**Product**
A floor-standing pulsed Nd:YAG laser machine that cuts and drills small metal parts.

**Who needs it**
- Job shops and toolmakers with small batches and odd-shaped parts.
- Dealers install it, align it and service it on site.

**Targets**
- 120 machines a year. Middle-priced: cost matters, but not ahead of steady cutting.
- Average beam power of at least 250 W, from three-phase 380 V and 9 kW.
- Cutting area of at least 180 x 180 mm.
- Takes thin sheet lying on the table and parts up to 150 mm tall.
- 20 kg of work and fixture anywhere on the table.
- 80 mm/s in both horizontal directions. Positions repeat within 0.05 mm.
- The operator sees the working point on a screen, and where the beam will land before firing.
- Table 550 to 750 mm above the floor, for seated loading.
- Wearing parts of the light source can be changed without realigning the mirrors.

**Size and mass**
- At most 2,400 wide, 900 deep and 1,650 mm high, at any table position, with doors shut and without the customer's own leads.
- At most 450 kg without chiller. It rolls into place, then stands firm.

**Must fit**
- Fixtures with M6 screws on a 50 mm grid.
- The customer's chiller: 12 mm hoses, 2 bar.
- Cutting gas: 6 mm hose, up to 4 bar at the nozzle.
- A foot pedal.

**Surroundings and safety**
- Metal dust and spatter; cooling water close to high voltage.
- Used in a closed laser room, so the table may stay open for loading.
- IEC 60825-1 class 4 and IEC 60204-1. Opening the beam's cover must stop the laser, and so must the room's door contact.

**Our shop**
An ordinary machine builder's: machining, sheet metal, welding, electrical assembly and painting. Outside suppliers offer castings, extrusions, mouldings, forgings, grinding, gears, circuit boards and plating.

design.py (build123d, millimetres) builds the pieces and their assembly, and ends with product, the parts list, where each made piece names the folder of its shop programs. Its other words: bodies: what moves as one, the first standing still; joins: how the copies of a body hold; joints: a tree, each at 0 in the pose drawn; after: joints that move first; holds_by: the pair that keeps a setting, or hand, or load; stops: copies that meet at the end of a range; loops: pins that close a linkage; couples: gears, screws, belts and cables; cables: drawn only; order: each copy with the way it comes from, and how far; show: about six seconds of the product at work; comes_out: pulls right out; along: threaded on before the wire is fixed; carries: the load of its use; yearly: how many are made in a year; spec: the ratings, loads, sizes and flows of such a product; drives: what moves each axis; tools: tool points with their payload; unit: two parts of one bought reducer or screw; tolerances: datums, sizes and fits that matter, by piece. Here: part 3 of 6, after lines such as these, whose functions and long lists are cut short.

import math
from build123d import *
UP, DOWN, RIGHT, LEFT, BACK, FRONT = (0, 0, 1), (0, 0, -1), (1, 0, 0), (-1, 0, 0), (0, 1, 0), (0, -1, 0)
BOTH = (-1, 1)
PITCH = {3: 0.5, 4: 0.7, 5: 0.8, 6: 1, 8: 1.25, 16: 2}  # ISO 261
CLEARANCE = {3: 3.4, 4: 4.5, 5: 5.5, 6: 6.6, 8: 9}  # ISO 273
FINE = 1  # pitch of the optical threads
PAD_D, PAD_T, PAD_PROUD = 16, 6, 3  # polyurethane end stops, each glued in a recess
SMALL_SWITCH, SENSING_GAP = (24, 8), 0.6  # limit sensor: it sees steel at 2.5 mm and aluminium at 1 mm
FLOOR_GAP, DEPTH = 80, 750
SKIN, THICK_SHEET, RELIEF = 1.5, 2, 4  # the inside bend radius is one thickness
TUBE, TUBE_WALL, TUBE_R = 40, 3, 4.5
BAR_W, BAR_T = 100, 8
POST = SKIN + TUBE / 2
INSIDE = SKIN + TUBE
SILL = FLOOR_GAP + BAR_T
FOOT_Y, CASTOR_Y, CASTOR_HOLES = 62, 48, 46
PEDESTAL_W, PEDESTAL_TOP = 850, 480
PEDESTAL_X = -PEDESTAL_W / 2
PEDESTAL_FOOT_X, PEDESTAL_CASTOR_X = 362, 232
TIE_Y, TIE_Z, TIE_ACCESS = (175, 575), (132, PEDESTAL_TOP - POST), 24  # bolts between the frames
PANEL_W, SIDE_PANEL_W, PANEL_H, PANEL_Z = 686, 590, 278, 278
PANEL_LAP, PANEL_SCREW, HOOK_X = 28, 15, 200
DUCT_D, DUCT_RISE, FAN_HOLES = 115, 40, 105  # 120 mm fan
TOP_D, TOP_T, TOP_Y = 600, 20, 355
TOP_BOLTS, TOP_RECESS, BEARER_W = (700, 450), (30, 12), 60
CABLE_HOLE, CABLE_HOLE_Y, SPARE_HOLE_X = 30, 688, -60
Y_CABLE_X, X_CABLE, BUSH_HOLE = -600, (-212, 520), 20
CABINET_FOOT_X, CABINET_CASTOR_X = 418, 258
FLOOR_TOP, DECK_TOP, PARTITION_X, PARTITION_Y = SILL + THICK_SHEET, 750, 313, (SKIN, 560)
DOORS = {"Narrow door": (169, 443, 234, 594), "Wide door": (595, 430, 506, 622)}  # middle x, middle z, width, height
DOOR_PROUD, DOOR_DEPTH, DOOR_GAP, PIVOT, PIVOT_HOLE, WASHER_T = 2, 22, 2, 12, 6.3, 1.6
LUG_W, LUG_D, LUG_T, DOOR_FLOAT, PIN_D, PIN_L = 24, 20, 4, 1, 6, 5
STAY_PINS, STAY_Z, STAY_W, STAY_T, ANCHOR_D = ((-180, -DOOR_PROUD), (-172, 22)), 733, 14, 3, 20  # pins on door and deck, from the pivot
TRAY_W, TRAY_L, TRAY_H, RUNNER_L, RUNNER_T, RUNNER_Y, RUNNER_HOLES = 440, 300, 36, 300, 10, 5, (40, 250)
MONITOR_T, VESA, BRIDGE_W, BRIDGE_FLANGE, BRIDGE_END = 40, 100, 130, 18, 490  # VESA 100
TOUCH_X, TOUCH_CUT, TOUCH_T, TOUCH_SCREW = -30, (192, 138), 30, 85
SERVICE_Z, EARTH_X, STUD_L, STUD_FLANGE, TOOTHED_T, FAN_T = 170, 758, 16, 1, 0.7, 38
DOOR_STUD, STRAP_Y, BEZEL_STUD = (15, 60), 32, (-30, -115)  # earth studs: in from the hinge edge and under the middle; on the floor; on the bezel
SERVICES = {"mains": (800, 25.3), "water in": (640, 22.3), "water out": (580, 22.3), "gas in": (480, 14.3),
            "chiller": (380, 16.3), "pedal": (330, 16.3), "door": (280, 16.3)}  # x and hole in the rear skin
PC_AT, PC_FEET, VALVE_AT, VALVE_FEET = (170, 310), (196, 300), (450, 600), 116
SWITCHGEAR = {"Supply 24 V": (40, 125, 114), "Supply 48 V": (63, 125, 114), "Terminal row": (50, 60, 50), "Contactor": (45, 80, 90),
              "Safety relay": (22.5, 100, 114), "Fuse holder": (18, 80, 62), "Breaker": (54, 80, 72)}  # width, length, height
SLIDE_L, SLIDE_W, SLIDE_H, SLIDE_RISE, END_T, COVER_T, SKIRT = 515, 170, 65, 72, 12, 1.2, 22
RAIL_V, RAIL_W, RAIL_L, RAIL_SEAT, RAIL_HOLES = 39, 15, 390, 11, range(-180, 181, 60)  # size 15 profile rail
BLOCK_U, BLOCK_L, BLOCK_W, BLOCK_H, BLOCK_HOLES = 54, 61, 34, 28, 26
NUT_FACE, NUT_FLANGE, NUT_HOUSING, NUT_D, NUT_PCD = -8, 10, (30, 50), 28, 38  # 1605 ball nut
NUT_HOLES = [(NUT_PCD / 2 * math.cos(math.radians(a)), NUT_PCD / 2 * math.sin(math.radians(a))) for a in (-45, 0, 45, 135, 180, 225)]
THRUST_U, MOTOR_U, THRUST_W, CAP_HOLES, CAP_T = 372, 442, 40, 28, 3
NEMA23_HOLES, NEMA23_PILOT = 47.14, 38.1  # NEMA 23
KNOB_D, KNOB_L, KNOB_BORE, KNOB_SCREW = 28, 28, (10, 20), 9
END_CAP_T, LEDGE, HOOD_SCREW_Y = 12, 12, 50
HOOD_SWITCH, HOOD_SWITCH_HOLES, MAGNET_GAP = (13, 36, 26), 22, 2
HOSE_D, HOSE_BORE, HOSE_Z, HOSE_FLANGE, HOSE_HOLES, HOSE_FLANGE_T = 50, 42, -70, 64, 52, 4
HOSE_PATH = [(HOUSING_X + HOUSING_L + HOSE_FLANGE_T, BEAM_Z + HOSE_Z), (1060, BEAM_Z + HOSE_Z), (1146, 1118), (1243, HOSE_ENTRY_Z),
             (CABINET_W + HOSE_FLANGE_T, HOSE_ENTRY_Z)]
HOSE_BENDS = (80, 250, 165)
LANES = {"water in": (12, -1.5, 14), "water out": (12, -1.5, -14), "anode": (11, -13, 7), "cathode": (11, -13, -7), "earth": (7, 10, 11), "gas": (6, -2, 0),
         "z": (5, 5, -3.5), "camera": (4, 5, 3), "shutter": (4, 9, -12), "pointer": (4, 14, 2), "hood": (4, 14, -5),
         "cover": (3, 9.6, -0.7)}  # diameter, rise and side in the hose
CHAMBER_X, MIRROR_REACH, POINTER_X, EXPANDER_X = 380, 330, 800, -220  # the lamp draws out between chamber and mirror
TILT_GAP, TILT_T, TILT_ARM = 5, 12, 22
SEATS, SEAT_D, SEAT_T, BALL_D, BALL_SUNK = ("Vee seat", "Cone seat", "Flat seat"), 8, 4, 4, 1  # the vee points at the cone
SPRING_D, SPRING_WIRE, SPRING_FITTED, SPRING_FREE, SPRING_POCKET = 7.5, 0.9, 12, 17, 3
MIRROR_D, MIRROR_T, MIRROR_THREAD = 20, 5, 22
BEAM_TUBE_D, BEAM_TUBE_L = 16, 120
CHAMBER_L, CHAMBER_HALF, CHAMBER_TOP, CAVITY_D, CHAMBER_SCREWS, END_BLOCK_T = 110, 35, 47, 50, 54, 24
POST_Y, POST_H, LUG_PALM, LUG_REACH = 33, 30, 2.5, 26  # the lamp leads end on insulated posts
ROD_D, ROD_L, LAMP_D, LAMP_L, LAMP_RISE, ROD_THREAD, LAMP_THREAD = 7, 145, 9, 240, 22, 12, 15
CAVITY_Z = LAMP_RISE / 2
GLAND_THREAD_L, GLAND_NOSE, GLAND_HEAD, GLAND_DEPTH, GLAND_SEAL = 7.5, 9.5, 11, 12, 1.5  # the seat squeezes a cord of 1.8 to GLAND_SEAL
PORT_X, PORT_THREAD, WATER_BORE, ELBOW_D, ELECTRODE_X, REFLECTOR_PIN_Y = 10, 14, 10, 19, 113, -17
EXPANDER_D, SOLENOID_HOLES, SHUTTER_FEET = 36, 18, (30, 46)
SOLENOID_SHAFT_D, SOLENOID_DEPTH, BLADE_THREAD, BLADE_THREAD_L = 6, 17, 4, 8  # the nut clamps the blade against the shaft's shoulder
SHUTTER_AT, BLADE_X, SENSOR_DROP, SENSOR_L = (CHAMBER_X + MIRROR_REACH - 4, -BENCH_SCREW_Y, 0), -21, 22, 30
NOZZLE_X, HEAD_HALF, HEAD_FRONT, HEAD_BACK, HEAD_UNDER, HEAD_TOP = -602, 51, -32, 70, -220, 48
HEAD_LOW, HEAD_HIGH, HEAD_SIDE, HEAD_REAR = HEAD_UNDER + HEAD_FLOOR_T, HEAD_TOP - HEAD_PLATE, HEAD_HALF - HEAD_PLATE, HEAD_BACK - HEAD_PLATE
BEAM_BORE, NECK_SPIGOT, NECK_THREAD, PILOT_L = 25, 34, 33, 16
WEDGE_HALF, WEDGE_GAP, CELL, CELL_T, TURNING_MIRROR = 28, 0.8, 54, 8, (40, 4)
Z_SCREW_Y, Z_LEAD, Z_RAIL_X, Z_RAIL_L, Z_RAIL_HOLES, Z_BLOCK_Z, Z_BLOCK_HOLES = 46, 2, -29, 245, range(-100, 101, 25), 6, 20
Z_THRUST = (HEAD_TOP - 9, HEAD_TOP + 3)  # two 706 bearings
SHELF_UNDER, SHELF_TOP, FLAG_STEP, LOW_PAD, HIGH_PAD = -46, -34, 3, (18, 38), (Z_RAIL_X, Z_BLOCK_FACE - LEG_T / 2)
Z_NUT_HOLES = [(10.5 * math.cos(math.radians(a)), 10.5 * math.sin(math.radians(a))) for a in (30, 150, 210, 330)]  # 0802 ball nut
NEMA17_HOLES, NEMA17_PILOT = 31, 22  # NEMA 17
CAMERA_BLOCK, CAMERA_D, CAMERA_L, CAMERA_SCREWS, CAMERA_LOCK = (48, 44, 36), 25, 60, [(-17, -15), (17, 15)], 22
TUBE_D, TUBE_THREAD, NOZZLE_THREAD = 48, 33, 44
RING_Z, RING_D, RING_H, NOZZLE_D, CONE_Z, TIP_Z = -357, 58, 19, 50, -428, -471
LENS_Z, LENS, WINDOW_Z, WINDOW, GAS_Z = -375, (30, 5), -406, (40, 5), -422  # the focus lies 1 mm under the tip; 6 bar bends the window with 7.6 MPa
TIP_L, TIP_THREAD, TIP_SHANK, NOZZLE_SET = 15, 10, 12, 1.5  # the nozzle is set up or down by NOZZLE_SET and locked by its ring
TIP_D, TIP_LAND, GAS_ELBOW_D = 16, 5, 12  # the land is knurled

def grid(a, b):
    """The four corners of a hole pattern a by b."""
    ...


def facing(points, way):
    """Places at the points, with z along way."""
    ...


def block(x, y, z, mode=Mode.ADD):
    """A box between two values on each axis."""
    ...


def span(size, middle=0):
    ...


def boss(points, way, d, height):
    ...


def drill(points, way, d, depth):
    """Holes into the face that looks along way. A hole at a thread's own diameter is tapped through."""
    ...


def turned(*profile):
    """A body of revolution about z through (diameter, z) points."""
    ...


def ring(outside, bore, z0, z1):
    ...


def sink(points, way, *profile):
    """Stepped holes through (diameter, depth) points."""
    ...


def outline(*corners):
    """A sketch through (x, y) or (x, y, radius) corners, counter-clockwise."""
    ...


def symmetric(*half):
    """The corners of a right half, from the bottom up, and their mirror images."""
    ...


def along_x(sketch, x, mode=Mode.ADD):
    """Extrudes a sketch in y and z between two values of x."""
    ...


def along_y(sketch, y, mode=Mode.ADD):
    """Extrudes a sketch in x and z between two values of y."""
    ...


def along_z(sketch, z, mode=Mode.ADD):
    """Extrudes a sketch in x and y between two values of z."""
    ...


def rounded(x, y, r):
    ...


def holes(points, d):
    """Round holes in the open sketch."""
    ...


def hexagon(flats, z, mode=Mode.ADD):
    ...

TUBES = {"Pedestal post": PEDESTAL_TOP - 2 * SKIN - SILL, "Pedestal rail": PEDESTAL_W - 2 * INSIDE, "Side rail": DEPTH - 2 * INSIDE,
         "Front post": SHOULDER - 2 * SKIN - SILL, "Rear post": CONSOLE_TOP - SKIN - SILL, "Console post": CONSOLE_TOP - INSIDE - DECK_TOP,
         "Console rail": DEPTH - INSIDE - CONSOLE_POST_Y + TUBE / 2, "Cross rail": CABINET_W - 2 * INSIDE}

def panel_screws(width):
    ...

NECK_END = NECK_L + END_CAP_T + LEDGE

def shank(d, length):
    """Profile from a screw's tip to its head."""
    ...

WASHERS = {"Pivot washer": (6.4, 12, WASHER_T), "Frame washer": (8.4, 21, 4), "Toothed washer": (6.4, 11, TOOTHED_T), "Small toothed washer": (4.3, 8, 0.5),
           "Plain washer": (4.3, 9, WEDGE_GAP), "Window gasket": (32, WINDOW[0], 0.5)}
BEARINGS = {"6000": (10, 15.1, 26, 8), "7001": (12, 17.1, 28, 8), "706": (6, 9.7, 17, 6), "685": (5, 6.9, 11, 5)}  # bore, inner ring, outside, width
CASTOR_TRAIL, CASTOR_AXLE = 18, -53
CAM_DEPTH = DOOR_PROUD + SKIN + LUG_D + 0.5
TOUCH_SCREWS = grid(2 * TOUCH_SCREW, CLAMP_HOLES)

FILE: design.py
def make_switchgear(name):
    """A case whose foot clips round the rail's flanges."""
    w, length, h = SWITCHGEAR[name]
    with BuildPart() as part:
        block(span(w), span(length), (-4, h))
        along_x(outline(*symmetric((17, -4), (17, -1), (17.5, -1), (17.5, 0))), span(w), Mode.SUBTRACT)
        block(span(w - 8), span(length / 3), (h, h + 5))
    return part.part


def make_fan():
    with BuildPart() as part:
        with BuildSketch():
            RectangleRounded(120, 120, 6)
            holes([(0, 0)], DUCT_D)
            holes(grid(FAN_HOLES, FAN_HOLES), CLEARANCE[4])
            Circle(22)
            with PolarLocations(40, 7):
                Rectangle(40, 3, rotation=15)
        extrude(amount=FAN_T)
    return part.part


def make_mains_gland():
    with BuildPart() as part:
        add(turned((0, -10), (25, -10), (25, 0), (30, 0), (30, 22), (22, 30), (0, 30)))
        hexagon(32, (0, 5))
        drill([(0, 0, 30)], UP, 12.2, 40)
    return part.part


def make_cable_gland():
    with BuildPart() as part:
        add(turned((0, -8), (12, -8), (12, 5.5), (16.7, 5.5), (16.7, 16), (12, 22), (0, 22)))
        hexagon(15, (0, 3.5))
        drill([(0, 0, 22)], UP, 5.2, 30)
    return part.part


WATER_UNION, GAS_UNION = (22, 12, 27, 15), (14, 6, 20, 8)  # thread, hose, length inside and outside the wall
HOSE_GRIP, FLOW_SWITCH_L = 1.5, 42  # a hose goes in by so many diameters


def push_in_union(d, hose, inside, outside):
    """At each end a collet grips the hose and an O-ring seals it."""
    with BuildPart() as part:
        add(turned((0, -inside), (d - 4, -inside), (d - 4, 2 - inside), (d, 2 - inside), (d, 0), (d - 4, 0), (d - 4, outside), (0, outside)))
        hexagon(d + 4, (0, outside - 2))
        drill([(0, 0, outside)], UP, hose - 2, inside + outside)
        for z, way in ((outside, UP), (-inside, DOWN)):
            drill([(0, 0, z)], way, hose, HOSE_GRIP * hose)
    return part.part


def make_bulkhead():
    return push_in_union(*WATER_UNION)


def make_gas_union():
    return push_in_union(*GAS_UNION)


def make_flow_switch():
    """Its stem plugs into the bulkhead, and the hose into its other end."""
    hose = WATER_UNION[1]
    with BuildPart() as part:
        hexagon(24, (2, FLOW_SWITCH_L))
        boss([(0, 0, 2)], DOWN, hose, HOSE_GRIP * hose + 2)
        block(span(14), (10, 26), span(26, FLOW_SWITCH_L / 2))
        drill([(0, 0, FLOW_SWITCH_L)], UP, hose, HOSE_GRIP * hose)
        drill([(0, 0, FLOW_SWITCH_L)], UP, WATER_BORE, FLOW_SWITCH_L + HOSE_GRIP * hose)
    return part.part


def make_gas_valve():
    with BuildPart() as part:
        block(span(130), span(40), (0, 2))
        block(span(96), span(40), (0, SERVICE_Z - FLOOR_TOP + 14))
        boss([(x, 0, SERVICE_Z - FLOOR_TOP + 14) for x in span(54)], UP, 34, 40)
        drill([(SERVICES["gas in"][0] - VALVE_AT[0], 20, SERVICE_Z - FLOOR_TOP)], BACK, 4, 15)
        drill([(0, 0, SERVICE_Z - FLOOR_TOP + 14)], UP, 4, 15)
        drill([(x, 0, 2) for x in span(VALVE_FEET)], UP, CLEARANCE[4], 2)
    return part.part


def make_socket():
    return turned((6, -12), (16, -12), (16, 0), (19, 0), (19, 2), (15, 2), (15, 8), (0, 8), (0, -6), (6, -6))


def make_angle_plug():
    with BuildPart() as part:
        add(turned((15, 2), (18, 2), (18, 14), (16, 14), (16, 30), (0, 30), (0, 8), (15, 8)))
        boss([(0, 0, 23)], RIGHT, 12, 22)
    return part.part


def make_hose_flange():
    with BuildPart() as part:
        along_z(rounded(span(HOSE_FLANGE), span(HOSE_FLANGE), 6), (0, HOSE_FLANGE_T))
        boss([(0, 0, 0)], UP, HOSE_D + 5, 22)
        drill([(0, 0, 22)], UP, HOSE_D, 22 - HOSE_FLANGE_T)
        drill([(0, 0, 22)], UP, HOSE_BORE, 22)
        drill([(x, y, 0) for x, y in grid(HOSE_HOLES, HOSE_HOLES)], DOWN, CLEARANCE[4], HOSE_FLANGE_T)
    return part.part


def make_conduit_seal():
    """Keeps leaked water out of the hose."""
    with BuildPart() as part:
        boss([(0, 0, 0)], RIGHT, HOSE_BORE + 1.6, END_CAP_T)
        for d, rise, side in LANES.values():
            drill([(0, side, rise)], LEFT, d, END_CAP_T)
    return part.part


def make_hose():
    with BuildPart() as part:
        with BuildLine(Plane.XZ) as path:
            FilletPolyline(*HOSE_PATH, radius=HOSE_BENDS)
        with BuildSketch(Plane.YZ.offset(HOSE_PATH[0][0])):
            with Locations((0, HOSE_PATH[0][1])):
                Circle(HOSE_D / 2)
                Circle(HOSE_BORE / 2, mode=Mode.SUBTRACT)
        sweep(path=path.wire())
    return part.part


# Bought units: axes


def rail_section(width, height, play=0.0):
    half, low, high = width / 2 + play, 0.5 * height, 0.8 * height
    return outline(*symmetric((half, 0), (half, low), (half - 0.1 * width, low + 0.1 * height), (half - 0.1 * width, high - 0.1 * height), (half, high), (half, height + play)))


def make_guide_rail():
    with BuildPart() as part:
        along_x(rail_section(RAIL_W, 15), span(RAIL_L))
        sink([(u, 0, 15) for u in RAIL_HOLES], UP, (7.5, 0), (7.5, 5.3), (4.5, 5.3), (4.5, 15), (0, 15))
    return part.part


def make_guide_block():
    with BuildPart() as part:
        block(span(BLOCK_L), span(33), (4.3, BLOCK_H - 1))
        block(span(40), span(BLOCK_W), (4.3, BLOCK_H))
        along_x(rail_section(RAIL_W, 15, 0.05), span(BLOCK_L), Mode.SUBTRACT)
        drill([(u, v, BLOCK_H) for u, v in grid(BLOCK_HOLES, BLOCK_HOLES)], UP, 4, 5)
    return part.part


def make_miniature_rail():
    with BuildPart() as part:
        along_x(rail_section(12, 8), span(Z_RAIL_L))
        sink([(u, 0, 8) for u in Z_RAIL_HOLES], UP, (6, 0), (6, 4.5), (3.5, 4.5), (3.5, 8), (0, 8))
    return part.part


def make_miniature_block():
    with BuildPart() as part:
        block(span(45), span(26), (3, 12.5))
        block(span(32), span(27), (3, 13))
        along_x(rail_section(12, 8, 0.05), span(45), Mode.SUBTRACT)
        drill([(u, v, 13) for u, v in grid(Z_BLOCK_HOLES, Z_BLOCK_HOLES)], UP, 3, 3.5)
    return part.part


KNOB_GAP = 1.5


def make_ball_screw():
    with BuildPart() as part:
        add(turned((0, -20), (9, -20), (9.97, -19.5), (9.97, 2), (10, 2), (10, END_T), (14, END_T), (16, END_T + 1), (16, THRUST_U), (12, THRUST_U), (12, THRUST_U + 31),
                   (10, THRUST_U + 31), (10, THRUST_U + 45.5), (9, THRUST_U + 46), (0, THRUST_U + 46)))
        block((4, 6), span(10), span(8, -KNOB_GAP - KNOB_SCREW), Mode.SUBTRACT)  # flat for the knob's set screw
    return part.part


def make_ball_nut():
    with BuildPart() as part:
        boss([(0, 0, 0)], LEFT, 48, NUT_FLANGE)
        block((-NUT_FLANGE, 0), span(48), span(40), Mode.INTERSECT)
        boss([(0, 0, 0)], RIGHT, NUT_D - 0.03, 32)
        drill([(-NUT_FLANGE, 0, 0)], LEFT, 16.1, 42)
        drill([(-NUT_FLANGE, v, w) for v, w in NUT_HOLES], LEFT, CLEARANCE[5], NUT_FLANGE)
    return part.part


def collar_nut(d, collar, flats, step, height):
    """Its collar bears on a bearing's inner ring only."""
    with BuildPart() as part:
        boss([(0, 0, 0)], UP, collar, step)
        hexagon(flats, (step, height))
        drill([(0, 0, 0)], DOWN, d, height)
    return part.part


def make_lock_nut():
    return collar_nut(12, 16.5, 17, 5, 13)


def clamp_coupling(d, length, first, second):
    with BuildPart() as part:
        add(turned((first, 0), (d, 0), (d, length), (second, length), (second, length / 2), (first, length / 2)) if first != second else ring(d, first, 0, length))
        for z in span(length / 4, length / 2):
            add(ring(d, d - 4, z - 0.5, z + 0.5), mode=Mode.SUBTRACT)
        drill([(-d / 2, d / 3.2, z) for z in (4, length - 4)], LEFT, 4.5, d / 3)
    return part.part


def make_coupling():
    return clamp_coupling(25, 30, 10, 8)

def make_slide_motor():
    with BuildPart() as part:
        along_z(rounded(span(56.4), span(56.4), 4), (-56, 0))
        with Locations(*[(x, y, -31) for x, y in grid(56.4, 56.4)]):
            Box(19, 19, 52, mode=Mode.SUBTRACT)
        boss([(0, 0, 0)], UP, NEMA23_PILOT - 0.04, 1.6)
        drill([(x, y, 0) for x, y in grid(NEMA23_HOLES, NEMA23_HOLES)], UP, CLEARANCE[4], 5)
        sink([(0, 0, 1.6)], UP, (8.1, 0), (8.1, 13.5), (33, 13.5), (33, 43.7), (8.1, 43.7), (8.1, 50), (0, 50))
    return part.part


def make_slide_rotor():
    return turned((0, -48.3), (8, -48.3), (8, -42), (32, -42), (32, -12), (8, -12), (8, 20.5), (7, 21), (0, 21))


def make_focus_screw():
    low, high = Z_THRUST
    return turned((0, HEAD_LOW - 5), (5, HEAD_LOW - 5), (5, HEAD_LOW), (6.8, HEAD_LOW), (8, HEAD_LOW + 1), (8, low), (6, low), (6, high + 8), (5, high + 8),
                  (5, HEAD_TOP + 43), (0, HEAD_TOP + 43))


def make_focus_nut():
    with BuildPart() as part:
        boss([(0, 0, 0)], UP, 27, 4)
        block(span(27), span(18), (0, 4), Mode.INTERSECT)
        boss([(0, 0, 0)], DOWN, 13.97, 12)
        drill([(0, 0, 4)], UP, 8.1, 16)
        drill([(x, y, 4) for x, y in Z_NUT_HOLES], UP, CLEARANCE[3], 4)
    return part.part


def make_focus_lock_nut():
    return collar_nut(6, 8, 9, 1, 6)


def make_focus_coupling():
    return clamp_coupling(19, 25, 5, 5)


def make_focus_motor():
    with BuildPart() as part:
        block(span(42.3), span(42.3), (-48, 0))
        chamfer(part.edges().filter_by(Axis.Z), 2)
        boss([(0, 0, 0)], UP, NEMA17_PILOT, 2)
        drill([(x, y, 0) for x, y in grid(NEMA17_HOLES, NEMA17_HOLES)], UP, 3, 5)
        sink([(0, 0, 2)], UP, (5.1, 0), (5.1, 11.9), (23, 11.9), (23, 38.1), (5.1, 38.1), (5.1, 44), (0, 44))
    return part.part


def make_focus_rotor():
    return turned((0, -41.9), (5, -41.9), (5, -36), (22, -36), (22, -10), (5, -10), (5, 23.5), (4, 24), (0, 24))


def make_stop_pad():
    return ring(PAD_D, 0, -PAD_T, 0)


def make_shutter_sensor():
    return turned((0, 0), (6.8, 0), (8, 0.6), (8, SENSOR_L), (0, SENSOR_L))


def make_small_switch():
    length, side = SMALL_SWITCH
    with BuildPart() as part:
        block(span(length), span(side), (0, side))
        sink([(0, 0, side)], UP, (6, 0), (6, 3), (CLEARANCE[3], 3), (CLEARANCE[3], side), (0, side))
    return part.part


def make_hood_magnet():
    t, w, h = HOOD_SWITCH
    with BuildPart() as part:
        along_x(rounded(span(w), span(h), 2), (0, t))
    return part.part


def make_hood_switch():
    with BuildPart() as part:
        add(make_hood_magnet())
        drill([(0, y, 0) for y in span(HOOD_SWITCH_HOLES)], LEFT, CLEARANCE[4], HOOD_SWITCH[0])
    return part.part


# Bought units: optics


def make_laser_rod():
    return ring(ROD_D, 0, *span(ROD_L))


def make_flash_lamp():
    end, glass = LAMP_L / 2, ELECTRODE_X - 6
    return turned((0, -end), (5, -end), (5, -glass), (LAMP_D, 4 - glass), (LAMP_D, glass - 4), (5, glass), (5, end), (0, end))


def make_lamp_post():
    with BuildPart() as part:
        hexagon(17, (0, POST_H))
        add(turned(*shank(6, 10), (6, 0), (0, 0)))
        drill([(0, 0, POST_H)], UP, 6, 9)
    return part.part


def make_cable_lug():
    with BuildPart() as part:
        along_z(rounded((-7, 14), span(14), 5), (0, LUG_PALM))
        boss([(LUG_REACH, 0, LUG_PALM)], LEFT, 10, 15)
        drill([(0, 0, 0)], DOWN, 6.4, LUG_PALM)
    return part.part


def make_rod_flow_tube():
    return ring(ROD_D + 6, ROD_D + 3.5, *span(CHAMBER_L - 0.2))


def make_lamp_flow_tube():
    return ring(LAMP_D + 6, LAMP_D + 3.5, *span(CHAMBER_L - 0.2))


def make_reflector():
    """Two ports in each end send a quarter of the water through its cavity, and a notch at the crown lets the air out."""
    half = CHAMBER_L / 2 - 0.1
    with BuildPart() as part:
        boss([(-half, 0, CAVITY_Z)], RIGHT, CAVITY_D - 0.2, 2 * half)
        along_x(rounded(span(20), span(LAMP_RISE + 20, CAVITY_Z), 9.5), span(CHAMBER_L - 10), Mode.SUBTRACT)
        drill([(half, 0, 0)], RIGHT, ROD_D + 6.2, 2 * half)
        drill([(half, 0, LAMP_RISE)], RIGHT, LAMP_D + 6.2, 2 * half)
        drill([(half, y, CAVITY_Z) for y in span(13)], RIGHT, 5, 2 * half)
        drill([(half, 0, LAMP_RISE + 8)], RIGHT, 3.5, 2 * half)
        for s in BOTH:
            drill([(s * half, s * REFLECTOR_PIN_Y, CAVITY_Z)], (s, 0, 0), 3.8, 4.5)
    return part.part


def elbow(thread, body, bore, outlet):
    with BuildPart() as part:
        add(turned((0, -0.7 * thread), (thread, -0.7 * thread), (thread, 0), (body, 0), (body, 1.3 * body), (0, 1.3 * body)))
        boss([(0, 0, 0.8 * body)], RIGHT, body - 2, outlet)
        drill([(0, 0, -0.7 * thread)], DOWN, bore, 0.7 * thread + 1.1 * body)
        drill([(outlet, 0, 0.8 * body)], RIGHT, bore - 0.5, outlet)
    return part.part


def make_water_elbow():
    return elbow(PORT_THREAD, ELBOW_D, 9.5, 20)


def make_gas_elbow():
    return elbow(5, GAS_ELBOW_D, 2.5, 14)


def make_resonator_mirror():
    return ring(MIRROR_D, 0, 0, MIRROR_T)


def make_turning_mirror():
    return ring(TURNING_MIRROR[0], 0, 0, TURNING_MIRROR[1])


def make_focusing_lens():
    with BuildPart() as part:
        with BuildSketch(Plane.XZ):
            with BuildLine():
                Polyline((0, LENS[1] + 1.8), (0, 0), (LENS[0] / 2, 0), (LENS[0] / 2, LENS[1]), (12.5, LENS[1]))
                RadiusArc((12.5, LENS[1]), (0, LENS[1] + 1.8), -45)
            make_face()
        revolve(axis=Axis.Z)
    return part.part


def make_protective_glass():
    return ring(WINDOW[0], 0, 0, WINDOW[1])


def make_fine_screw():
    with BuildPart() as part:
        add(turned((0, 2.5), (5, 2.5), (6, 3), (6, 26), (12, 26), (12, 34), (0, 34)))
        with Locations((0, 0, BALL_D / 2)):
            Sphere(BALL_D / 2)
    return part.part


SEAT_NOTCH = BALL_SUNK + BALL_D / 2 * (math.sqrt(2) - 1)  # depth of a cone or vee of 90 degrees


def make_cone_seat():
    return turned((0, -SEAT_T), (SEAT_D, -SEAT_T), (SEAT_D, 0), (2 * SEAT_NOTCH, 0), (0, -SEAT_NOTCH))


def make_vee_seat():
    with BuildPart() as part:
        boss([(0, 0, 0)], DOWN, SEAT_D, SEAT_T)
        along_y(outline((0, -SEAT_NOTCH), (SEAT_NOTCH, 0), (-SEAT_NOTCH, 0)), span(2 * SEAT_D), Mode.SUBTRACT)
    return part.part


def make_flat_seat():
    return ring(SEAT_D, 0, -SEAT_T, -BALL_SUNK)


def make_mount_spring():
    return ring(SPRING_D, SPRING_D - 2 * SPRING_WIRE, 0, SPRING_FITTED)


BELLOWS_FROM = CHAMBER_L / 2 + END_BLOCK_T + 2
BELLOWS_L = MIRROR_REACH - BEAM_TUBE_L + 9 - BELLOWS_FROM


def make_dust_bellows():
    cuff = BEAM_TUBE_D - 0.5
    inside = [(cuff, 0), *[(cuff + 4 * (k % 2), 10 + k * (BELLOWS_L - 20) / 20) for k in range(21)], (cuff, BELLOWS_L)]
    return turned(*inside, *[(d + 2, z) for d, z in reversed(inside)])


def make_pointer():
    return ring(12, 0, -5, 35)


def make_beam_expander():
    d = EXPANDER_D - 0.05
    return turned((0, -52), (32, -52), (32, -55), (42, -55), (42, 0), (d, 0), (d, 25), (26, 30), (26, 45), (12, 45), (12, 42), (0, 42))


def make_solenoid():
    with BuildPart() as part:
        boss([(0, 0, 0)], RIGHT, 26, 20)
        drill([(0, 0, 0)], LEFT, SOLENOID_SHAFT_D + 0.1, SOLENOID_DEPTH)
        drill([(0, 0, z) for z in span(SOLENOID_HOLES)], LEFT, 3, 6)
    return part.part


def make_solenoid_shaft():
    with BuildPart() as part:
        boss([(BLADE_X, 0, 0)], RIGHT, SOLENOID_SHAFT_D, SOLENOID_DEPTH - 0.1 - BLADE_X)
        boss([(BLADE_X, 0, 0)], LEFT, BLADE_THREAD, BLADE_THREAD_L)
        block((BLADE_X - 10, BLADE_X), (1.5, 3), span(4), Mode.SUBTRACT)
    return part.part


def make_camera():
    return turned((0, 3), (14, 3), (14, 0), (CAMERA_D - 0.05, 0), (CAMERA_D - 0.05, CAMERA_L - 1), (CAMERA_D - 2, CAMERA_L), (0, CAMERA_L))


def make_head_connector():
    with BuildPart() as part:
        along_x(rounded(span(16), span(8), 2), (0, 13))
    return part.part


# The list of pieces

BLUE, WHITE, GREY, BLACK, BRIGHT = "#23508c paint", "#e2e4e0 paint", "#9a9da0 paint", "#1b1b1e paint", "aluminium"
ANODISED = "black anodised"
STEEL, SHEET, ALLOY, PROFILE, STAINLESS = "mild steel S235", "steel DC01", "aluminium 6061-T6", "aluminium 6063-T6", "stainless steel 304"
PIECES = {}


def thread(male, d, start, end, pitch=None):
    start, end = [p if isinstance(p, tuple) else (0, 0, p) for p in (start, end)]
    return {"male": male, "d": d, "pitch": pitch or PITCH[d], "from": start, "to": end}


def tapped(points, way, d, depth, pitch=None):
    return [thread(False, d, p, tuple(Vector(p) - Vector(way) * depth), pitch) for p in points]


def made(material, finish, *names, **more):
    for name in names:
        PIECES[name] = {"folder": name.lower().replace(" ", "_"), "material": material, "finish": finish, **more}


def bought(name, sold_as, finish=None, grams=None, threads=None, **more):
    PIECES[name] = {"bought": sold_as, **{k: v for k, v in dict(finish=finish, grams=grams, threads=threads, **more).items() if v}}


made(STEEL, BLUE, *TUBES, "Plate bearer", "Housing bearer", "Rack angle", "Door lug", "Door stop", "Stay anchor")
made(STEEL, WHITE, "Stay lug", folder="door_lug")
for name, x in (("Pedestal foot bar", PEDESTAL_FOOT_X), ("Cabinet foot bar", CABINET_FOOT_X)):
    made(STEEL, BLUE, name, threads=tapped([(s * x, FOOT_Y, BAR_T) for s in BOTH], UP, 16, BAR_T))
made(SHEET, BLUE, "Pedestal skin", "Pedestal side", "Left side", "Right side", "Front skin", "Console skin", "Rear skin", "Floor", "Deck", "Partition",
     "Rack shelf", "Runner bracket", "Monitor bridge", "Bridge end")
made(SHEET, WHITE, "Louvred panel", "Side panel", "Panel hook", "Rear panel", "Narrow door", "Wide door", "Drawer front", "Drawer tray", "Monitor bezel", "Control bezel")
made(SHEET, BLACK, "Pedestal floor")
made("galvanised steel DX51D", "zinc steel", "Drive panel")
made("FR4", "green", "Interface board")
made(PROFILE, ANODISED, "Slide base", "Optical base")
made(ALLOY, ANODISED, "Top plate", "Knob end plate", "Motor end plate", "Carriage", "Nut housing", "Drive block", "Front cap", "Rear cap", "Optic stand", "Expander stand",
     "Head side", "Head back", "Head top", "Head floor", "Mirror block", "Mirror cell", "Motor column", "Camera block", "Neck flange")
made(ALLOY, ANODISED, "Work plate", "Stop block")
made(ALLOY, BRIGHT, "Hand knob", "Beam tube", "Chamber body")
made("aluminium 5052-H32", "#e6e2e0 paint", "Hood")
made("aluminium 5052-H32", ANODISED, "Head cover", "Shutter bracket")
made(STAINLESS, "stainless steel", "Slide cover", "Bearing cap", "Panel clamp", "Door stay", "Beam sleeve")
made(STAINLESS, "blackened steel", "Shutter blade")
made("acetal (POM)", "black plastic", "Guide bush")
made("phenolic laminate", "#8a5a2b plastic", "Insulating plate")
made("brass C360", "brass", "Electrode clamp")
made(STAINLESS, "stainless steel", "Mount spring")
made(ALLOY, ANODISED, "Tilt plate", threads=tapped([(TILT_T, 0, 0)], RIGHT, MIRROR_THREAD, 6.5, FINE))
made(ALLOY, ANODISED, "Mirror ring", threads=[thread(True, MIRROR_THREAD, 0, 6, FINE)])
made(ALLOY, ANODISED, "Pointer sleeve", threads=[thread(True, MIRROR_THREAD, -5.5, -2, FINE)])
made(ALLOY, BRIGHT, "End block", threads=tapped([(END_BLOCK_T, 0, 0)], RIGHT, ROD_THREAD, GLAND_THREAD_L, FINE)
     + tapped([(END_BLOCK_T, 0, LAMP_RISE)], RIGHT, LAMP_THREAD, GLAND_THREAD_L, FINE))
made(STAINLESS, "stainless steel", "Rod holder", threads=[thread(True, ROD_THREAD, -6, -2, FINE)])
made("PTFE", "white plastic", "Lamp gland", threads=[thread(True, LAMP_THREAD, -6, -2, FINE)])
made(ALLOY, ANODISED, "Neck", threads=[thread(True, NECK_THREAD, NECK_END, NECK_END + 12, FINE)])
made(ALLOY, ANODISED, "Neck nut", threads=[thread(False, NECK_THREAD, 0, 10, FINE)])
made(ALLOY, ANODISED, "Lens carriage", threads=[thread(False, TUBE_THREAD, SHELF_UNDER, SHELF_TOP, FINE)])
TUBE_END = RING_Z - RING_H - 12
made(ALLOY, ANODISED, "Lens tube", threads=[thread(True, TUBE_THREAD, SHELF_TOP, SHELF_UNDER + 2, FINE), thread(True, NOZZLE_THREAD, TUBE_END, RING_Z + NOZZLE_SET - 2, FINE),
                                         thread(False, LENS[0] + 2, TUBE_END, LENS_Z - 1, FINE)])
made(ALLOY, ANODISED, "Lens ring", threads=[thread(True, LENS[0] + 2, 0, 6, FINE)])
made(ALLOY, BRIGHT, "Lock ring", threads=[thread(False, NOZZLE_THREAD, 0, RING_H, FINE)])
made(ALLOY, ANODISED, "Nozzle body", threads=[thread(False, NOZZLE_THREAD, RING_Z - RING_H, WINDOW_Z + WINDOW[1] + 2.5, FINE),
                                           thread(False, TIP_THREAD, TIP_Z + TIP_L, TIP_Z + TIP_L + TIP_SHANK, FINE)])
made(ALLOY, ANODISED, "Window ring", threads=[thread(True, NOZZLE_THREAD, 0, 8, FINE)])
made("copper", "copper", "Nozzle tip", threads=[thread(True, TIP_THREAD, TIP_L + TIP_SHANK, TIP_L + 2, FINE)])

for name, sold_as in {"Tie nut": "ISO4032 M8", "Earth nut": "ISO4032 M6", "Foot nut": "ISO4032 M16", "Locking nut": "ISO10511 M4", "Latch nut": "ISO4035 M20x1.5",
                      "Clinch nut": "CLINCH M4", "Standoff": "STANDOFF M3x10", "Dowel": "ISO2338 5x16", "Long dowel": "ISO2338 5x28", "Pivot washer": "NYLON M6",
                      "Sensor nut": "ISO4035 M8x1", "Fine nut": "ISO4035 M6x0.5", "Plain washer": "ISO7089 M4", "Neck dowel": "ISO2338 6x28"}.items():
    bought(name, sold_as)
bought("Stop pad", "buffer disc 16 x 6, polyurethane 90 Shore A", "#c8a040 plastic", 1.5, material="rubber PU")
bought("Diamond pin", "hardened and ground diamond dowel pin 5 x 16, shank p6", "steel", 2, material="bearing steel 100Cr6")
bought("Window gasket", "flat PTFE ring 40 x 32 x 0.5", "white plastic", 0.5, material="PTFE")
bought("Reflector pin", "ISO2338 3x8", "stainless steel", material=STAINLESS)
bought("Earth stud", "weld stud ISO 13918 PT M6 x 16", "copper", 3.5, [thread(True, 6, STUD_FLANGE, STUD_L)], material=STEEL)
bought("Weld nut", "hexagon weld nut DIN 929 M6", "steel", 2.5, [thread(False, 6, 0, 5)], material=STEEL)
O_RINGS = {"Chamber seal": (53, 2), "Rod seal": (7, 1.8), "Lamp seal": (9, 1.8), "Cell cushion": (42, 2), "Window seal": (34, 2)}
for name, (bore, cord) in O_RINGS.items():
    bought(name, f"ORING {bore}x{cord}", material="rubber FKM")
for size, (bore, _, outside, width) in BEARINGS.items():
    for half in ("Inner", "Outer"):
        bought(f"{half} ring {size}", f"angular-contact ball bearing {size} AC, {bore} x {outside} x {width}" if size[0] == "7" else f"BEARING {size}", "steel")
bought("Grommet", "rubber cable grommet for a 30 mm hole", "black rubber", 4, material="rubber")
bought("Cable bush", "rubber strain-relief bush for a 20 mm hole and 7 mm cable", "black rubber", 9, material="rubber")
bought("Frame washer", "heavy washer DIN 7349 8.4", "zinc steel", material="steel C45")
bought("Toothed washer", "toothed lock washer DIN 6797 A 6.4", "zinc steel", material="spring steel")
bought("Small toothed washer", "toothed lock washer DIN 6797 A 4.3", "zinc steel", material="spring steel")
bought("Edge strip", "rubber grommet strip for 2 mm sheet, cut to length", "black rubber", 20, material="rubber")
bought("Panel nut", "thin brass nut M16 x 1", "nickel", 3, [thread(False, 16, 0, 3, 1)])
bought("Bulkhead nut", "thin brass nut M22 x 1", "nickel", 8, [thread(False, 22, 0, 4, 1)])
bought("Gas union nut", "thin brass nut M14 x 1", "nickel", 3, [thread(False, 14, 0, 4, 1)])
bought("Gland nut", "lock nut M25 x 1.5", "black plastic", 3, [thread(False, 25, 0, 5, 1.5)])
bought("Button nut", "ring nut M22 x 1", "black plastic", 2, [thread(False, 22, 0, 6, 1)])
bought("Pivot screw", "shoulder screw 6 x 5, M4", "steel", 4, [thread(True, 4, 0, -LUG_T)])
bought("Foot pad", "levelling foot M16, 82 across, 10 kN", "black plastic", 110, material="PA6-GF30")
bought("Foot stem", "levelling foot M16, 82 across, 10 kN", "zinc steel", 170, [thread(True, 16, 34, 97)], material=STEEL)
bought("Castor fork", "swivel castor 50, 100 kg", "zinc steel", 190, material=STEEL)
bought("Castor wheel", "swivel castor 50, 100 kg", "#33292a plastic", 50, material="PA6")
bought("Latch body", "key-locking flush quarter-turn cam latch 28 x 86", "chrome", 70, [thread(True, 20, 0, -23.5, 1.5)], material="zinc")
bought("Latch handle", "key-locking flush quarter-turn cam latch 28 x 86", "chrome", 30, [thread(False, 5, -CAM_DEPTH - 3, -CAM_DEPTH + 9)], material="zinc")
bought("Latch cam", "latch tongue 58, square 7", "zinc steel", 22, material=STEEL)
bought("Drawer pull", "recessed pull 105 x 24", "#b4b4b8 plastic", 12, material="ABS")
bought("Runner track", "ball-bearing drawer slide 27 x 300 with hold-in detent, end stop and release lever", "zinc steel", 130, material=STEEL)
bought("Runner bar", "ball-bearing drawer slide 27 x 300 with hold-in detent, end stop and release lever", "zinc steel", 110, tapped([(RUNNER_T, y, 0) for y in RUNNER_HOLES], RIGHT, 4, 6), material=STEEL)
bought("Keyboard", "wireless keyboard", "black plastic", 450)
bought("Monitor", "17 inch open-frame monitor 230 V 25 W, VESA 100", "#1c1a1a plastic", 3200, tapped([(x, y, -MONITOR_T) for x, y in grid(VESA, VESA)], DOWN, 4, 10))
bought("Touch panel", "7 inch touch panel 24 V 7 W", "#232326 plastic", 540, tapped([(x, y, -TOUCH_T) for x, y in TOUCH_SCREWS], DOWN, 4, 10))
bought("Touch screen", "7 inch touch panel 24 V 7 W", "#77767c plastic", 60)
CONTROLS = {"emergency": ("Emergency switch", "Mushroom head", "Opening contacts", "latching emergency stop button 22 mm", "#c8283c plastic"),
            "start": ("Start switch", "Green cap", "Closing contacts", "green push button 22 mm", "#1e9668 plastic"),
            "stop": ("Stop switch", "Red cap", "Opening contacts", "red push button 22 mm", "#a82032 plastic"),
            "key": ("Key switch", "Key barrel", "Closing contacts", "key switch 22 mm, key held when on", "nickel"),
            "main": ("Main switch", "Main handle", "Isolator", "padlockable main switch handle, 22 mm fixing", "#c8283c plastic"),
            "warning": ("Warning holder", "Warning lens", "Warning block", "yellow signal lamp 22 mm", "#e8b010 plastic")}
CONTROLS["service"] = CONTROLS["key"]
for switch, cap, _, sold_as, colour in CONTROLS.values():
    bought(switch, sold_as, "#e8c020 plastic" if switch == "Main switch" else "chrome", 30, [thread(True, 22, 0, -14, 1)])
    bought(cap, sold_as, colour, 10)
bought("Opening contacts", "clip-on switch contact block, 2 NC with positive opening, 24 V 3 A", "black plastic", 25)
bought("Closing contacts", "clip-on switch contact block, 2 NO, 24 V 3 A", "black plastic", 25)
bought("Isolator", "clip-on load-break switch, 4-pole 380 V 32 A", "black plastic", 190)
bought("Warning block", "clip-on LED block for signal lamp, 24 V 0.5 W", "black plastic", 20)
bought("Pulse supply", "flash-lamp pulse supply 380 V 9 kW with simmer, trigger, shrouded terminals and a dump relay that closes without mains, 19 inch", GREY, 32000)
bought("Capacitor bank", "storage capacitor bank 620 V with shrouded terminals, 19 inch", GREY, 22000)
bought("Computer", "industrial computer 230 V 150 W with motion and video cards", "#2c2c30 paint", 7500)
bought("Stepper driver", "two-phase microstep driver 20-50 V, 0.5 to 4.2 A", "#26262a paint", 280)
bought("Din rail", "DIN rail 35 x 7.5, 310 long", "zinc steel", 105, material=STEEL)
bought("Supply 24 V", "DIN-rail power supply 230 V to 24 V 5 A", BRIGHT, 600)
bought("Supply 48 V", "DIN-rail power supply 230 V to 48 V 7.5 A", BRIGHT, 1000)
bought("Terminal row", "DIN-rail terminal row L1, L2, L3, N, PE with fuse 6 A", "grey plastic", 150)
bought("Contactor", "contactor 4-pole 380 V 32 A with mirror contact, coil 24 V 2.4 W", "#d8d8d0 plastic", 500)
bought("Safety relay", "two-channel safety relay 24 V 6 A with force-guided contacts and monitored reset, ISO 13849 PL e", "#e8c020 plastic", 190)
bought("Fuse holder", "DIN-rail fuse holder 230 V with fuse 4 A", "white plastic", 60)
bought("Breaker", "circuit breaker 3-pole 380 V 20 A", "white plastic", 330)
bought("Fan", "fan 120 x 38, 24 V 9 W", "black plastic", 280)
bought("Mains gland", "cable gland M25 x 1.5", "black plastic", 20, [thread(True, 25, 0, -10, 1.5)])
bought("Cable gland", "cable gland M12 x 1.5 for 5 mm", "black plastic", 5, [thread(True, 12, 0, -8, 1.5)])
bought("Bulkhead", "push-in bulkhead union M22 x 1 for hose 12", "stainless steel", 70, [thread(True, 22, 0, 2 - WATER_UNION[2], 1)], material=STAINLESS)
bought("Gas union", "push-in bulkhead union M14 x 1 for hose 6", "stainless steel", 25, [thread(True, 14, 0, 2 - GAS_UNION[2], 1)], material=STAINLESS)
bought("Flow switch", "water flow switch 24 V 1 A with plug-in stem, locking clip and push-in socket 12", "black plastic", 60)
bought("Gas valve", "gas regulator, 0 to 6 bar out, with solenoid valve 24 V 5 W", BRIGHT, 800)
bought("Socket", "keyed circular socket M16, 8 pins, 5 A", "nickel", 12, [thread(True, 16, 0, -12, 1)])
bought("Angle plug", "keyed angled plug M16, 8 pins, 5 A", "black plastic", 18, [thread(False, 15, 2, 8, 1)])
PIECES["Socket"]["threads"].append(thread(True, 15, 2, 8, 1))
bought("Hose flange", "flanged conduit connector 50 with retaining clip", "black plastic", 35, material="PA6")
bought("Conduit seal", "split rubber sealing insert for a 42 bore, pierced for each lead", "black rubber", 12, material="rubber EPDM")
bought("Hose", "flexible conduit 50 x 42", "#151515 plastic", 320, material="PA6")
bought("Guide rail", "linear guide HGR15, 390 long, with two HGH15CA blocks with steel scrapers", "steel", 535, material="bearing steel 100Cr6")
bought("Guide block", "linear guide HGR15, 390 long, with two HGH15CA blocks with steel scrapers", "steel", 180, tapped([(u, v, BLOCK_H) for u, v in grid(BLOCK_HOLES, BLOCK_HOLES)], UP, 4, 5),
       material="bearing steel 100Cr6")
bought("Miniature rail", "linear guide MGN12, 245 long, with one MGN12H block", "steel", 160, material="bearing steel 100Cr6")
bought("Miniature block", "linear guide MGN12, 245 long, with one MGN12H block", "steel", 54, tapped([(u, v, 13) for u, v in grid(Z_BLOCK_HOLES, Z_BLOCK_HOLES)], UP, 3, 3.5),
       material="bearing steel 100Cr6")
bought("Ball screw", "ball screw 1605 with preloaded nut and wipers, ends machined", "steel", 630, [thread(True, 12, THRUST_U + 16, THRUST_U + 31, 1)], material="steel C45")
bought("Ball nut", "ball screw 1605 with preloaded nut and wipers, ends machined", "steel", 190, material="steel C45")
bought("Focus screw", "ball screw 0802 with nut, ends machined", "steel", 105, [thread(True, 6, Z_THRUST[1], Z_THRUST[1] + 8, 0.75)], material="steel C45")
bought("Focus nut", "ball screw 0802 with nut, ends machined", "steel", 22, material="steel C45")
bought("Lock nut", "self-locking bearing nut M12 x 1", "blackened steel", 14, [thread(False, 12, 0, 13, 1)])
bought("Focus lock nut", "self-locking bearing nut M6 x 0.75", "blackened steel", 2, [thread(False, 6, 0, 6, 0.75)])
bought("Coupling", "flexible clamp coupling 25 x 30, bores 10 and 8, 3 N m", BRIGHT, 34)
bought("Focus coupling", "flexible clamp coupling 19 x 25, bores 5 and 5, 1 N m", BRIGHT, 16)
bought("Slide motor", "stepper motor NEMA 23, 56 long, 1.2 N m, 3 A", "#202022 paint", 520)
bought("Slide rotor", "stepper motor NEMA 23, 56 long, 1.2 N m, 3 A", "steel", 180)
bought("Focus motor", "stepper motor NEMA 17, 48 long, 0.45 N m, 1.5 A", BLACK, 270, tapped([(x, y, 0) for x, y in grid(NEMA17_HOLES, NEMA17_HOLES)], UP, 3, 5))
bought("Focus rotor", "stepper motor NEMA 17, 48 long, 0.45 N m, 1.5 A", "steel", 80)
bought("Shutter sensor", "shielded two-wire inductive proximity sensor M8 x 1, NO, 24 V 0.1 A, 3 mm", "nickel", 12, [thread(True, 8, 0.6, SENSOR_L, 1)])
bought("Small switch", "two-wire inductive proximity sensor 8 x 8, top sensing, NC, 24 V 0.1 A, 2.5 mm", "#d8a020 plastic", 5)
bought("Hood switch", "coded magnetic safety switch 26 x 36 x 13, two channels, 24 V 0.4 A, 5 mm", "#b02020 plastic", 25)
bought("Hood magnet", "coded actuator 26 x 36 x 13", "#b02020 plastic", 20)
bought("Lamp post", "standoff insulator 17 x 30, M6 stud and socket, proof against the ignition pulse", "#a03020 plastic", 20,
       [thread(True, 6, 0, -10), thread(False, 6, POST_H, POST_H - 9)], material="PBT-GF30")
bought("Cable lug", "tubular crimp terminal 25 mm2, M6", "copper", 9, material="copper")
bought("Laser rod", "Nd:YAG rod 7 x 145, coated", "#c8a0d0 plastic", 25, material="glass")
bought("Flash lamp", "xenon flash lamp 9 x 240, water cooled", "clear", 30, material="glass")
bought("Rod flow tube", "quartz flow tube 13 x 109.8", "clear", 11, material="glass")
bought("Lamp flow tube", "quartz flow tube 15 x 109.8", "clear", 13, material="glass")
bought("Reflector", "glazed alumina pump reflector 49.8 x 109.8", "white plastic", 420, material="ceramic")
bought("Water elbow", "push-in swivel elbow M14 x 1.5 with face seal, for hose 12", "stainless steel", 45, [thread(True, PORT_THREAD, 0, -0.7 * PORT_THREAD, 1.5)], material=STAINLESS)
bought("Gas elbow", "push-in swivel elbow M5 for hose 6", "black plastic", 5, [thread(True, 5, 0, -3.5)])
bought("Rear mirror", "flat mirror 20 x 5, 99.6% at 1064 nm", "clear", 3.5, material="glass")
bought("Output mirror", "flat output coupler 20 x 5 for 1064 nm", "clear", 3.5, material="glass")
bought("Turning mirror", "dichroic mirror 40 x 4, 45 degrees, 1064 nm", "clear", 11, material="glass")
bought("Focusing lens", "silica lens 30, focal length 100", "clear", 8, material="glass")
bought("Protective glass", "silica window 40 x 5", "clear", 14, material="glass")
bought("Fine screw", "ball-tipped adjusting screw M6 x 0.5", "stainless steel", 12, [thread(True, 6, 3, 26, 0.5)])
for name in SEATS:
    bought(name, f"hardened kinematic {name.lower()}, 8 across", "stainless steel", 1.4, material="stainless steel 420")
bought("Dust bellows", "rubber dust bellows for 16 mm spigots", "black rubber", 10, material="rubber")
bought("Pointer", "red laser diode module 12 x 40, 5 V, 5 mW", "brass", 14)
bought("Beam expander", "beam expander 3x for 1064 nm", BLACK, 190)
SOLENOID = "rotary solenoid 24 V 4 W, 45 degrees, spring return, shaft 6 with a flatted M4 end"
bought("Solenoid", SOLENOID, "zinc steel", 55, tapped([(0, 0, z) for z in span(SOLENOID_HOLES)], LEFT, 3, 6))
bought("Solenoid shaft", SOLENOID, "steel", 9, [thread(True, BLADE_THREAD, (BLADE_X, 0, 0), (BLADE_X - BLADE_THREAD_L, 0, 0))])
bought("Camera", "bullet CCD camera 25 x 60 with lens, 24 V 1 W", BRIGHT, 60)
bought("Head connector", "keyed splitter for motor, camera, limit and cover switch leads, self-adhesive base", "black plastic", 4)


# Where each copy stands, and in what order it gets there

PLACES, BODIES, JOINS, STOPS = {}, {"frame": []}, [], {}
FACE_FRONT, FACE_RIGHT, TO_X = Rot(90, 0, 0), Location(Plane.YZ), Rot(0, 90, 0)
TURNED, FLIPPED = Rot(0, 0, 180), Rot(180, 0, 0)
FACE_BACK, FACE_LEFT = TURNED * FACE_FRONT, TURNED * FACE_RIGHT
STANDARDS = {"Cap": "ISO4762", "Button": "ISO7380", "Sunk": "ISO10642", "Set": "ISO4026", "Hex": "ISO4017"}


class Bench:
    """The steps that build one unit. Places and ways are given in the unit's own frame."""

    def __init__(self, name, frame=Location(), body="frame", steps=None):
        self.name, self.frame, self.body, self.steps = name, frame, body, [] if steps is None else steps

    def at(self, place=Location(), body=None):
        """The same steps, seen from another frame or body."""
        return Bench(self.name, self.frame * place, body or self.body, self.steps)

    def aside(self, name, place=Location(), body=None):
        """A group that is built first and then mounted whole."""
        return Bench(name, self.frame * place, body or self.body)

    def way(self, way):
        return [round(v, 6) for v in (self.frame * Pos(*way)).position - self.frame.position]

    def copies(self, piece, places, body=None):
        places = places if isinstance(places, list) else [places]
        there = PLACES.setdefault(piece, [])
        names = [f"{piece}-{len(there) + k + 1}" for k in range(len(places))]
        there += [self.frame * place for place in places]
        BODIES.setdefault(body or self.body, []).extend(names)
        return names

    def step(self, names, way, travel, **more):
        moves = {"path": [self.way(w) for w in way]} if isinstance(way, list) else {"from": self.way(way), "travel": travel}
        self.steps.append({"put": names, **more, **(moves if any("put" in s for s in self.steps) else {})})

    def put(self, piece, places=Location(), way=UP, travel=40, body=None, **joins):
        names = self.copies(piece, places, body)
        self.step(names, way, travel)
        for kind, others in joins.items():
            join(kind, names, others)
        return names

    def unit(self, fixed, moving, places=Location(), way=UP, travel=40, body=None, within=Location()):
        """The two parts of a bought unit; the second may belong to another body."""
        places = places if isinstance(places, list) else [places]
        first, second = self.copies(fixed, places), self.copies(moving, [place * within for place in places], body)
        for pair in zip(first, second):
            self.step(list(pair), way, travel)
        return first, second

    def screws(self, head, d, length, points, way, body=None, path=None, washer=None):
        if washer:
            self.put(washer, facing(points, way), path or way, 12, body)
            points = [Vector(p) + Vector(way) * WASHERS[washer][2] for p in points]
        piece = f"{head} screw M{d}x{length}"
        bought(piece, f"{STANDARDS[head]} M{d}x{length}", "stainless steel")
        return self.put(piece, facing(points, way), path or way, length + 2, body)

    def mount(self, group, way=UP, travel=60, **more):
        self.steps.append({"group": group.name, "steps": group.steps})
        self.step(["@" + group.name], way, travel, **more)

    def sheet(self, piece, place, way, travel, nuts, studs=None):
        """A sheet that gets its clinch nuts and earth studs, each as (points, way), before it goes on."""
        group = self.aside(f"{piece.lower()} {len(PLACES.get(piece, [])) + 1} with nuts")
        skin = group.put(piece, place)
        group.put("Clinch nut", facing(*nuts), nuts[1], 10, press=skin)
        if studs:
            group.earth(skin, *studs)
        self.mount(group, way, travel)
        return skin

    def earth(self, sheet, points, way):
        """Studs welded to a sheet, each with a toothed washer and a nut; the leads' ring lugs are left out"""
        self.put("Earth stud", facing(points, way), way, 5, weld=sheet)
        for piece, height in (("Toothed washer", STUD_FLANGE), ("Earth nut", STUD_FLANGE + TOOTHED_T)):
            self.put(piece, facing([Vector(p) + Vector(way) * height for p in points], way), way, STUD_L + 2)


def join(kind, names, others):
    """Joins each copy to its counterpart, or all to one."""
    JOINS.extend([name, others[k * len(others) // len(names)], kind] for k, name in enumerate(names))


def front_and_rear(x, z=0):
    return [Pos(x, 0, z), Pos(x, DEPTH, z) * TURNED]


def side_rails(bench, spots, posts):
    rails = bench.put("Side rail", [Pos(x, INSIDE, z) * Rot(-90, 0, 180 if x == spots[0][0] else 0) for x, z in spots], UP, 60, weld=posts[:2])
    join("weld", rails, posts[2:])
    return rails


def feet_and_castors(bench, middle, foot_x, castor_x):
    for place in front_and_rear(middle):
        bar = bench.at(place)
        bar.unit("Castor fork", "Castor wheel", [Pos(s * castor_x, CASTOR_Y, FLOOR_GAP) for s in BOTH], DOWN,
                 within=Pos(CASTOR_TRAIL, 0, CASTOR_AXLE) * FACE_FRONT)
        bar.screws("Button", 6, 10, [(s * castor_x + x, CASTOR_Y + y, FLOOR_GAP - 3) for s in BOTH for x, y in grid(CASTOR_HOLES, CASTOR_HOLES)], DOWN)
        for s in BOTH:
            foot = bar.aside(f"foot {len(PLACES.get('Foot pad', [])) + 1}", Pos(s * foot_x, FOOT_Y, 0))
            foot.unit("Foot pad", "Foot stem")
            foot.put("Foot nut", Pos(0, 0, FLOOR_GAP - 14.8), UP, 45)
            bar.mount(foot, DOWN, 30)


def build_pedestal(machine):
    bench = machine.aside("pedestal")
    sides = span(PEDESTAL_W - 2 * POST, PEDESTAL_X)
    bars = bench.put("Pedestal foot bar", front_and_rear(PEDESTAL_X, FLOOR_GAP))
    posts = bench.put("Pedestal post", [Pos(x, y, SILL) for y in (POST, DEPTH - POST) for x in sides], weld=bars)  # MIG, as all frame welds
    floor = bench.put("Pedestal floor", Pos(PEDESTAL_X, DEPTH / 2, SILL), UP, 400)
    rails = side_rails(bench, [(x, z) for x in sides for z in TIE_Z], posts)
    long_rails = bench.put("Pedestal rail", [Pos(INSIDE - PEDESTAL_W, y, TIE_Z[1]) * TO_X for y in (POST, DEPTH - POST)], UP, 60, weld=posts[::2])
    join("weld", long_rails, posts[1::2])
    bearers = bench.put("Plate bearer", [Pos(PEDESTAL_X, y, PEDESTAL_TOP - SKIN - BAR_T) for y in span(TOP_BOLTS[1], TOP_Y)], weld=[rails[1]])
    join("weld", bearers, [rails[3]])
    skin = bench.put("Pedestal skin", Pos(PEDESTAL_X, 0, 0), UP, 410)
    join("weld", posts + long_rails + floor, skin)  # stitch welds
    for x, way, own in ((-PEDESTAL_W, LEFT, posts[::2]), (-SKIN, RIGHT, posts[1::2])):
        join("weld", own, bench.put("Pedestal side", Pos(x, 0, 0) * FACE_RIGHT, way, weld=skin))
    for _, place, width, sheet in PEDESTAL_PANELS:
        bench.at(place).put("Clinch nut", facing([(x, y, -SKIN) for x, y in panel_screws(width)], DOWN), DOWN, 5, press=[sheet])
    bench.put("Grommet", Pos(Y_CABLE_X, CABLE_HOLE_Y, PEDESTAL_TOP), UP, 10, snap=skin)
    feet_and_castors(bench, PEDESTAL_X, PEDESTAL_FOOT_X, PEDESTAL_CASTOR_X)
    machine.mount(bench, LEFT)
    plate = machine.put("Top plate", Pos(PEDESTAL_X, TOP_Y, PEDESTAL_TOP))
    machine.put("Cable bush", Pos(*X_CABLE, PEDESTAL_TOP), press=plate)
    machine.screws("Cap", 8, 25, [(PEDESTAL_X + x, TOP_Y + y, PEDESTAL_TOP + TOP_T - TOP_RECESS[1]) for x, y in grid(*TOP_BOLTS)], UP, washer="Frame washer")


PEDESTAL_PANELS = [("Louvred panel", Pos(PEDESTAL_X, 0, PANEL_Z) * FACE_FRONT, PANEL_W, "Pedestal skin-1"),
                   ("Louvred panel", Pos(PEDESTAL_X, DEPTH, PANEL_Z) * FACE_BACK, PANEL_W, "Pedestal skin-1"),
                   ("Side panel", Pos(-PEDESTAL_W, DEPTH / 2, PANEL_Z) * FACE_LEFT, SIDE_PANEL_W, "Pedestal side-1")]

def close_pedestal(machine):
    for z in TIE_Z:
        machine.screws("Cap", 8, 25, [(-SKIN - TUBE_WALL, y, z) for y in TIE_Y], LEFT, path=[(-60, 0, 0), (0, 0, PANEL_Z - z), (-PEDESTAL_W, 0, 0)], washer="Frame washer")
    for piece, x in (("Frame washer", 0), ("Tie nut", WASHERS["Frame washer"][2])):
        machine.put(piece, facing([(SKIN + TUBE_WALL + x, y, z) for y in TIE_Y for z in TIE_Z], RIGHT), [(100, 0, 0), (0, 0, 60), (0, -DEPTH, 0)])
    for k, (piece, place, width, _) in enumerate(PEDESTAL_PANELS):
        panel, opening = machine.aside(f"pedestal panel {k + 1}", place), machine.at(place)
        sheet = panel.put(piece)
        panel.put("Panel hook", [Pos(s * HOOK_X, PANEL_LAP - PANEL_H / 2, 0) for s in BOTH], DOWN, weld=sheet)  # TIG
        opening.mount(panel, [(0, 10, 0), (0, 0, 40)])
        opening.screws("Button", 4, 8, [(x, y, SKIN) for x, y in panel_screws(width)], UP)


def pivot_at(name):
    x, _, w, _ = DOORS[name]
    return x + w / 2 - PIVOT, PIVOT - DOOR_PROUD


def stay_pins(name):
    """The pin on the door and the pin under the deck."""
    return [Vector(*pivot_at(name), STAY_Z) + Vector(*p) for p in STAY_PINS]


def door_stud(name):
    x, z, w, _ = DOORS[name]
    return x + w / 2 - DOOR_STUD[0], SKIN - DOOR_PROUD, z - DOOR_STUD[1]
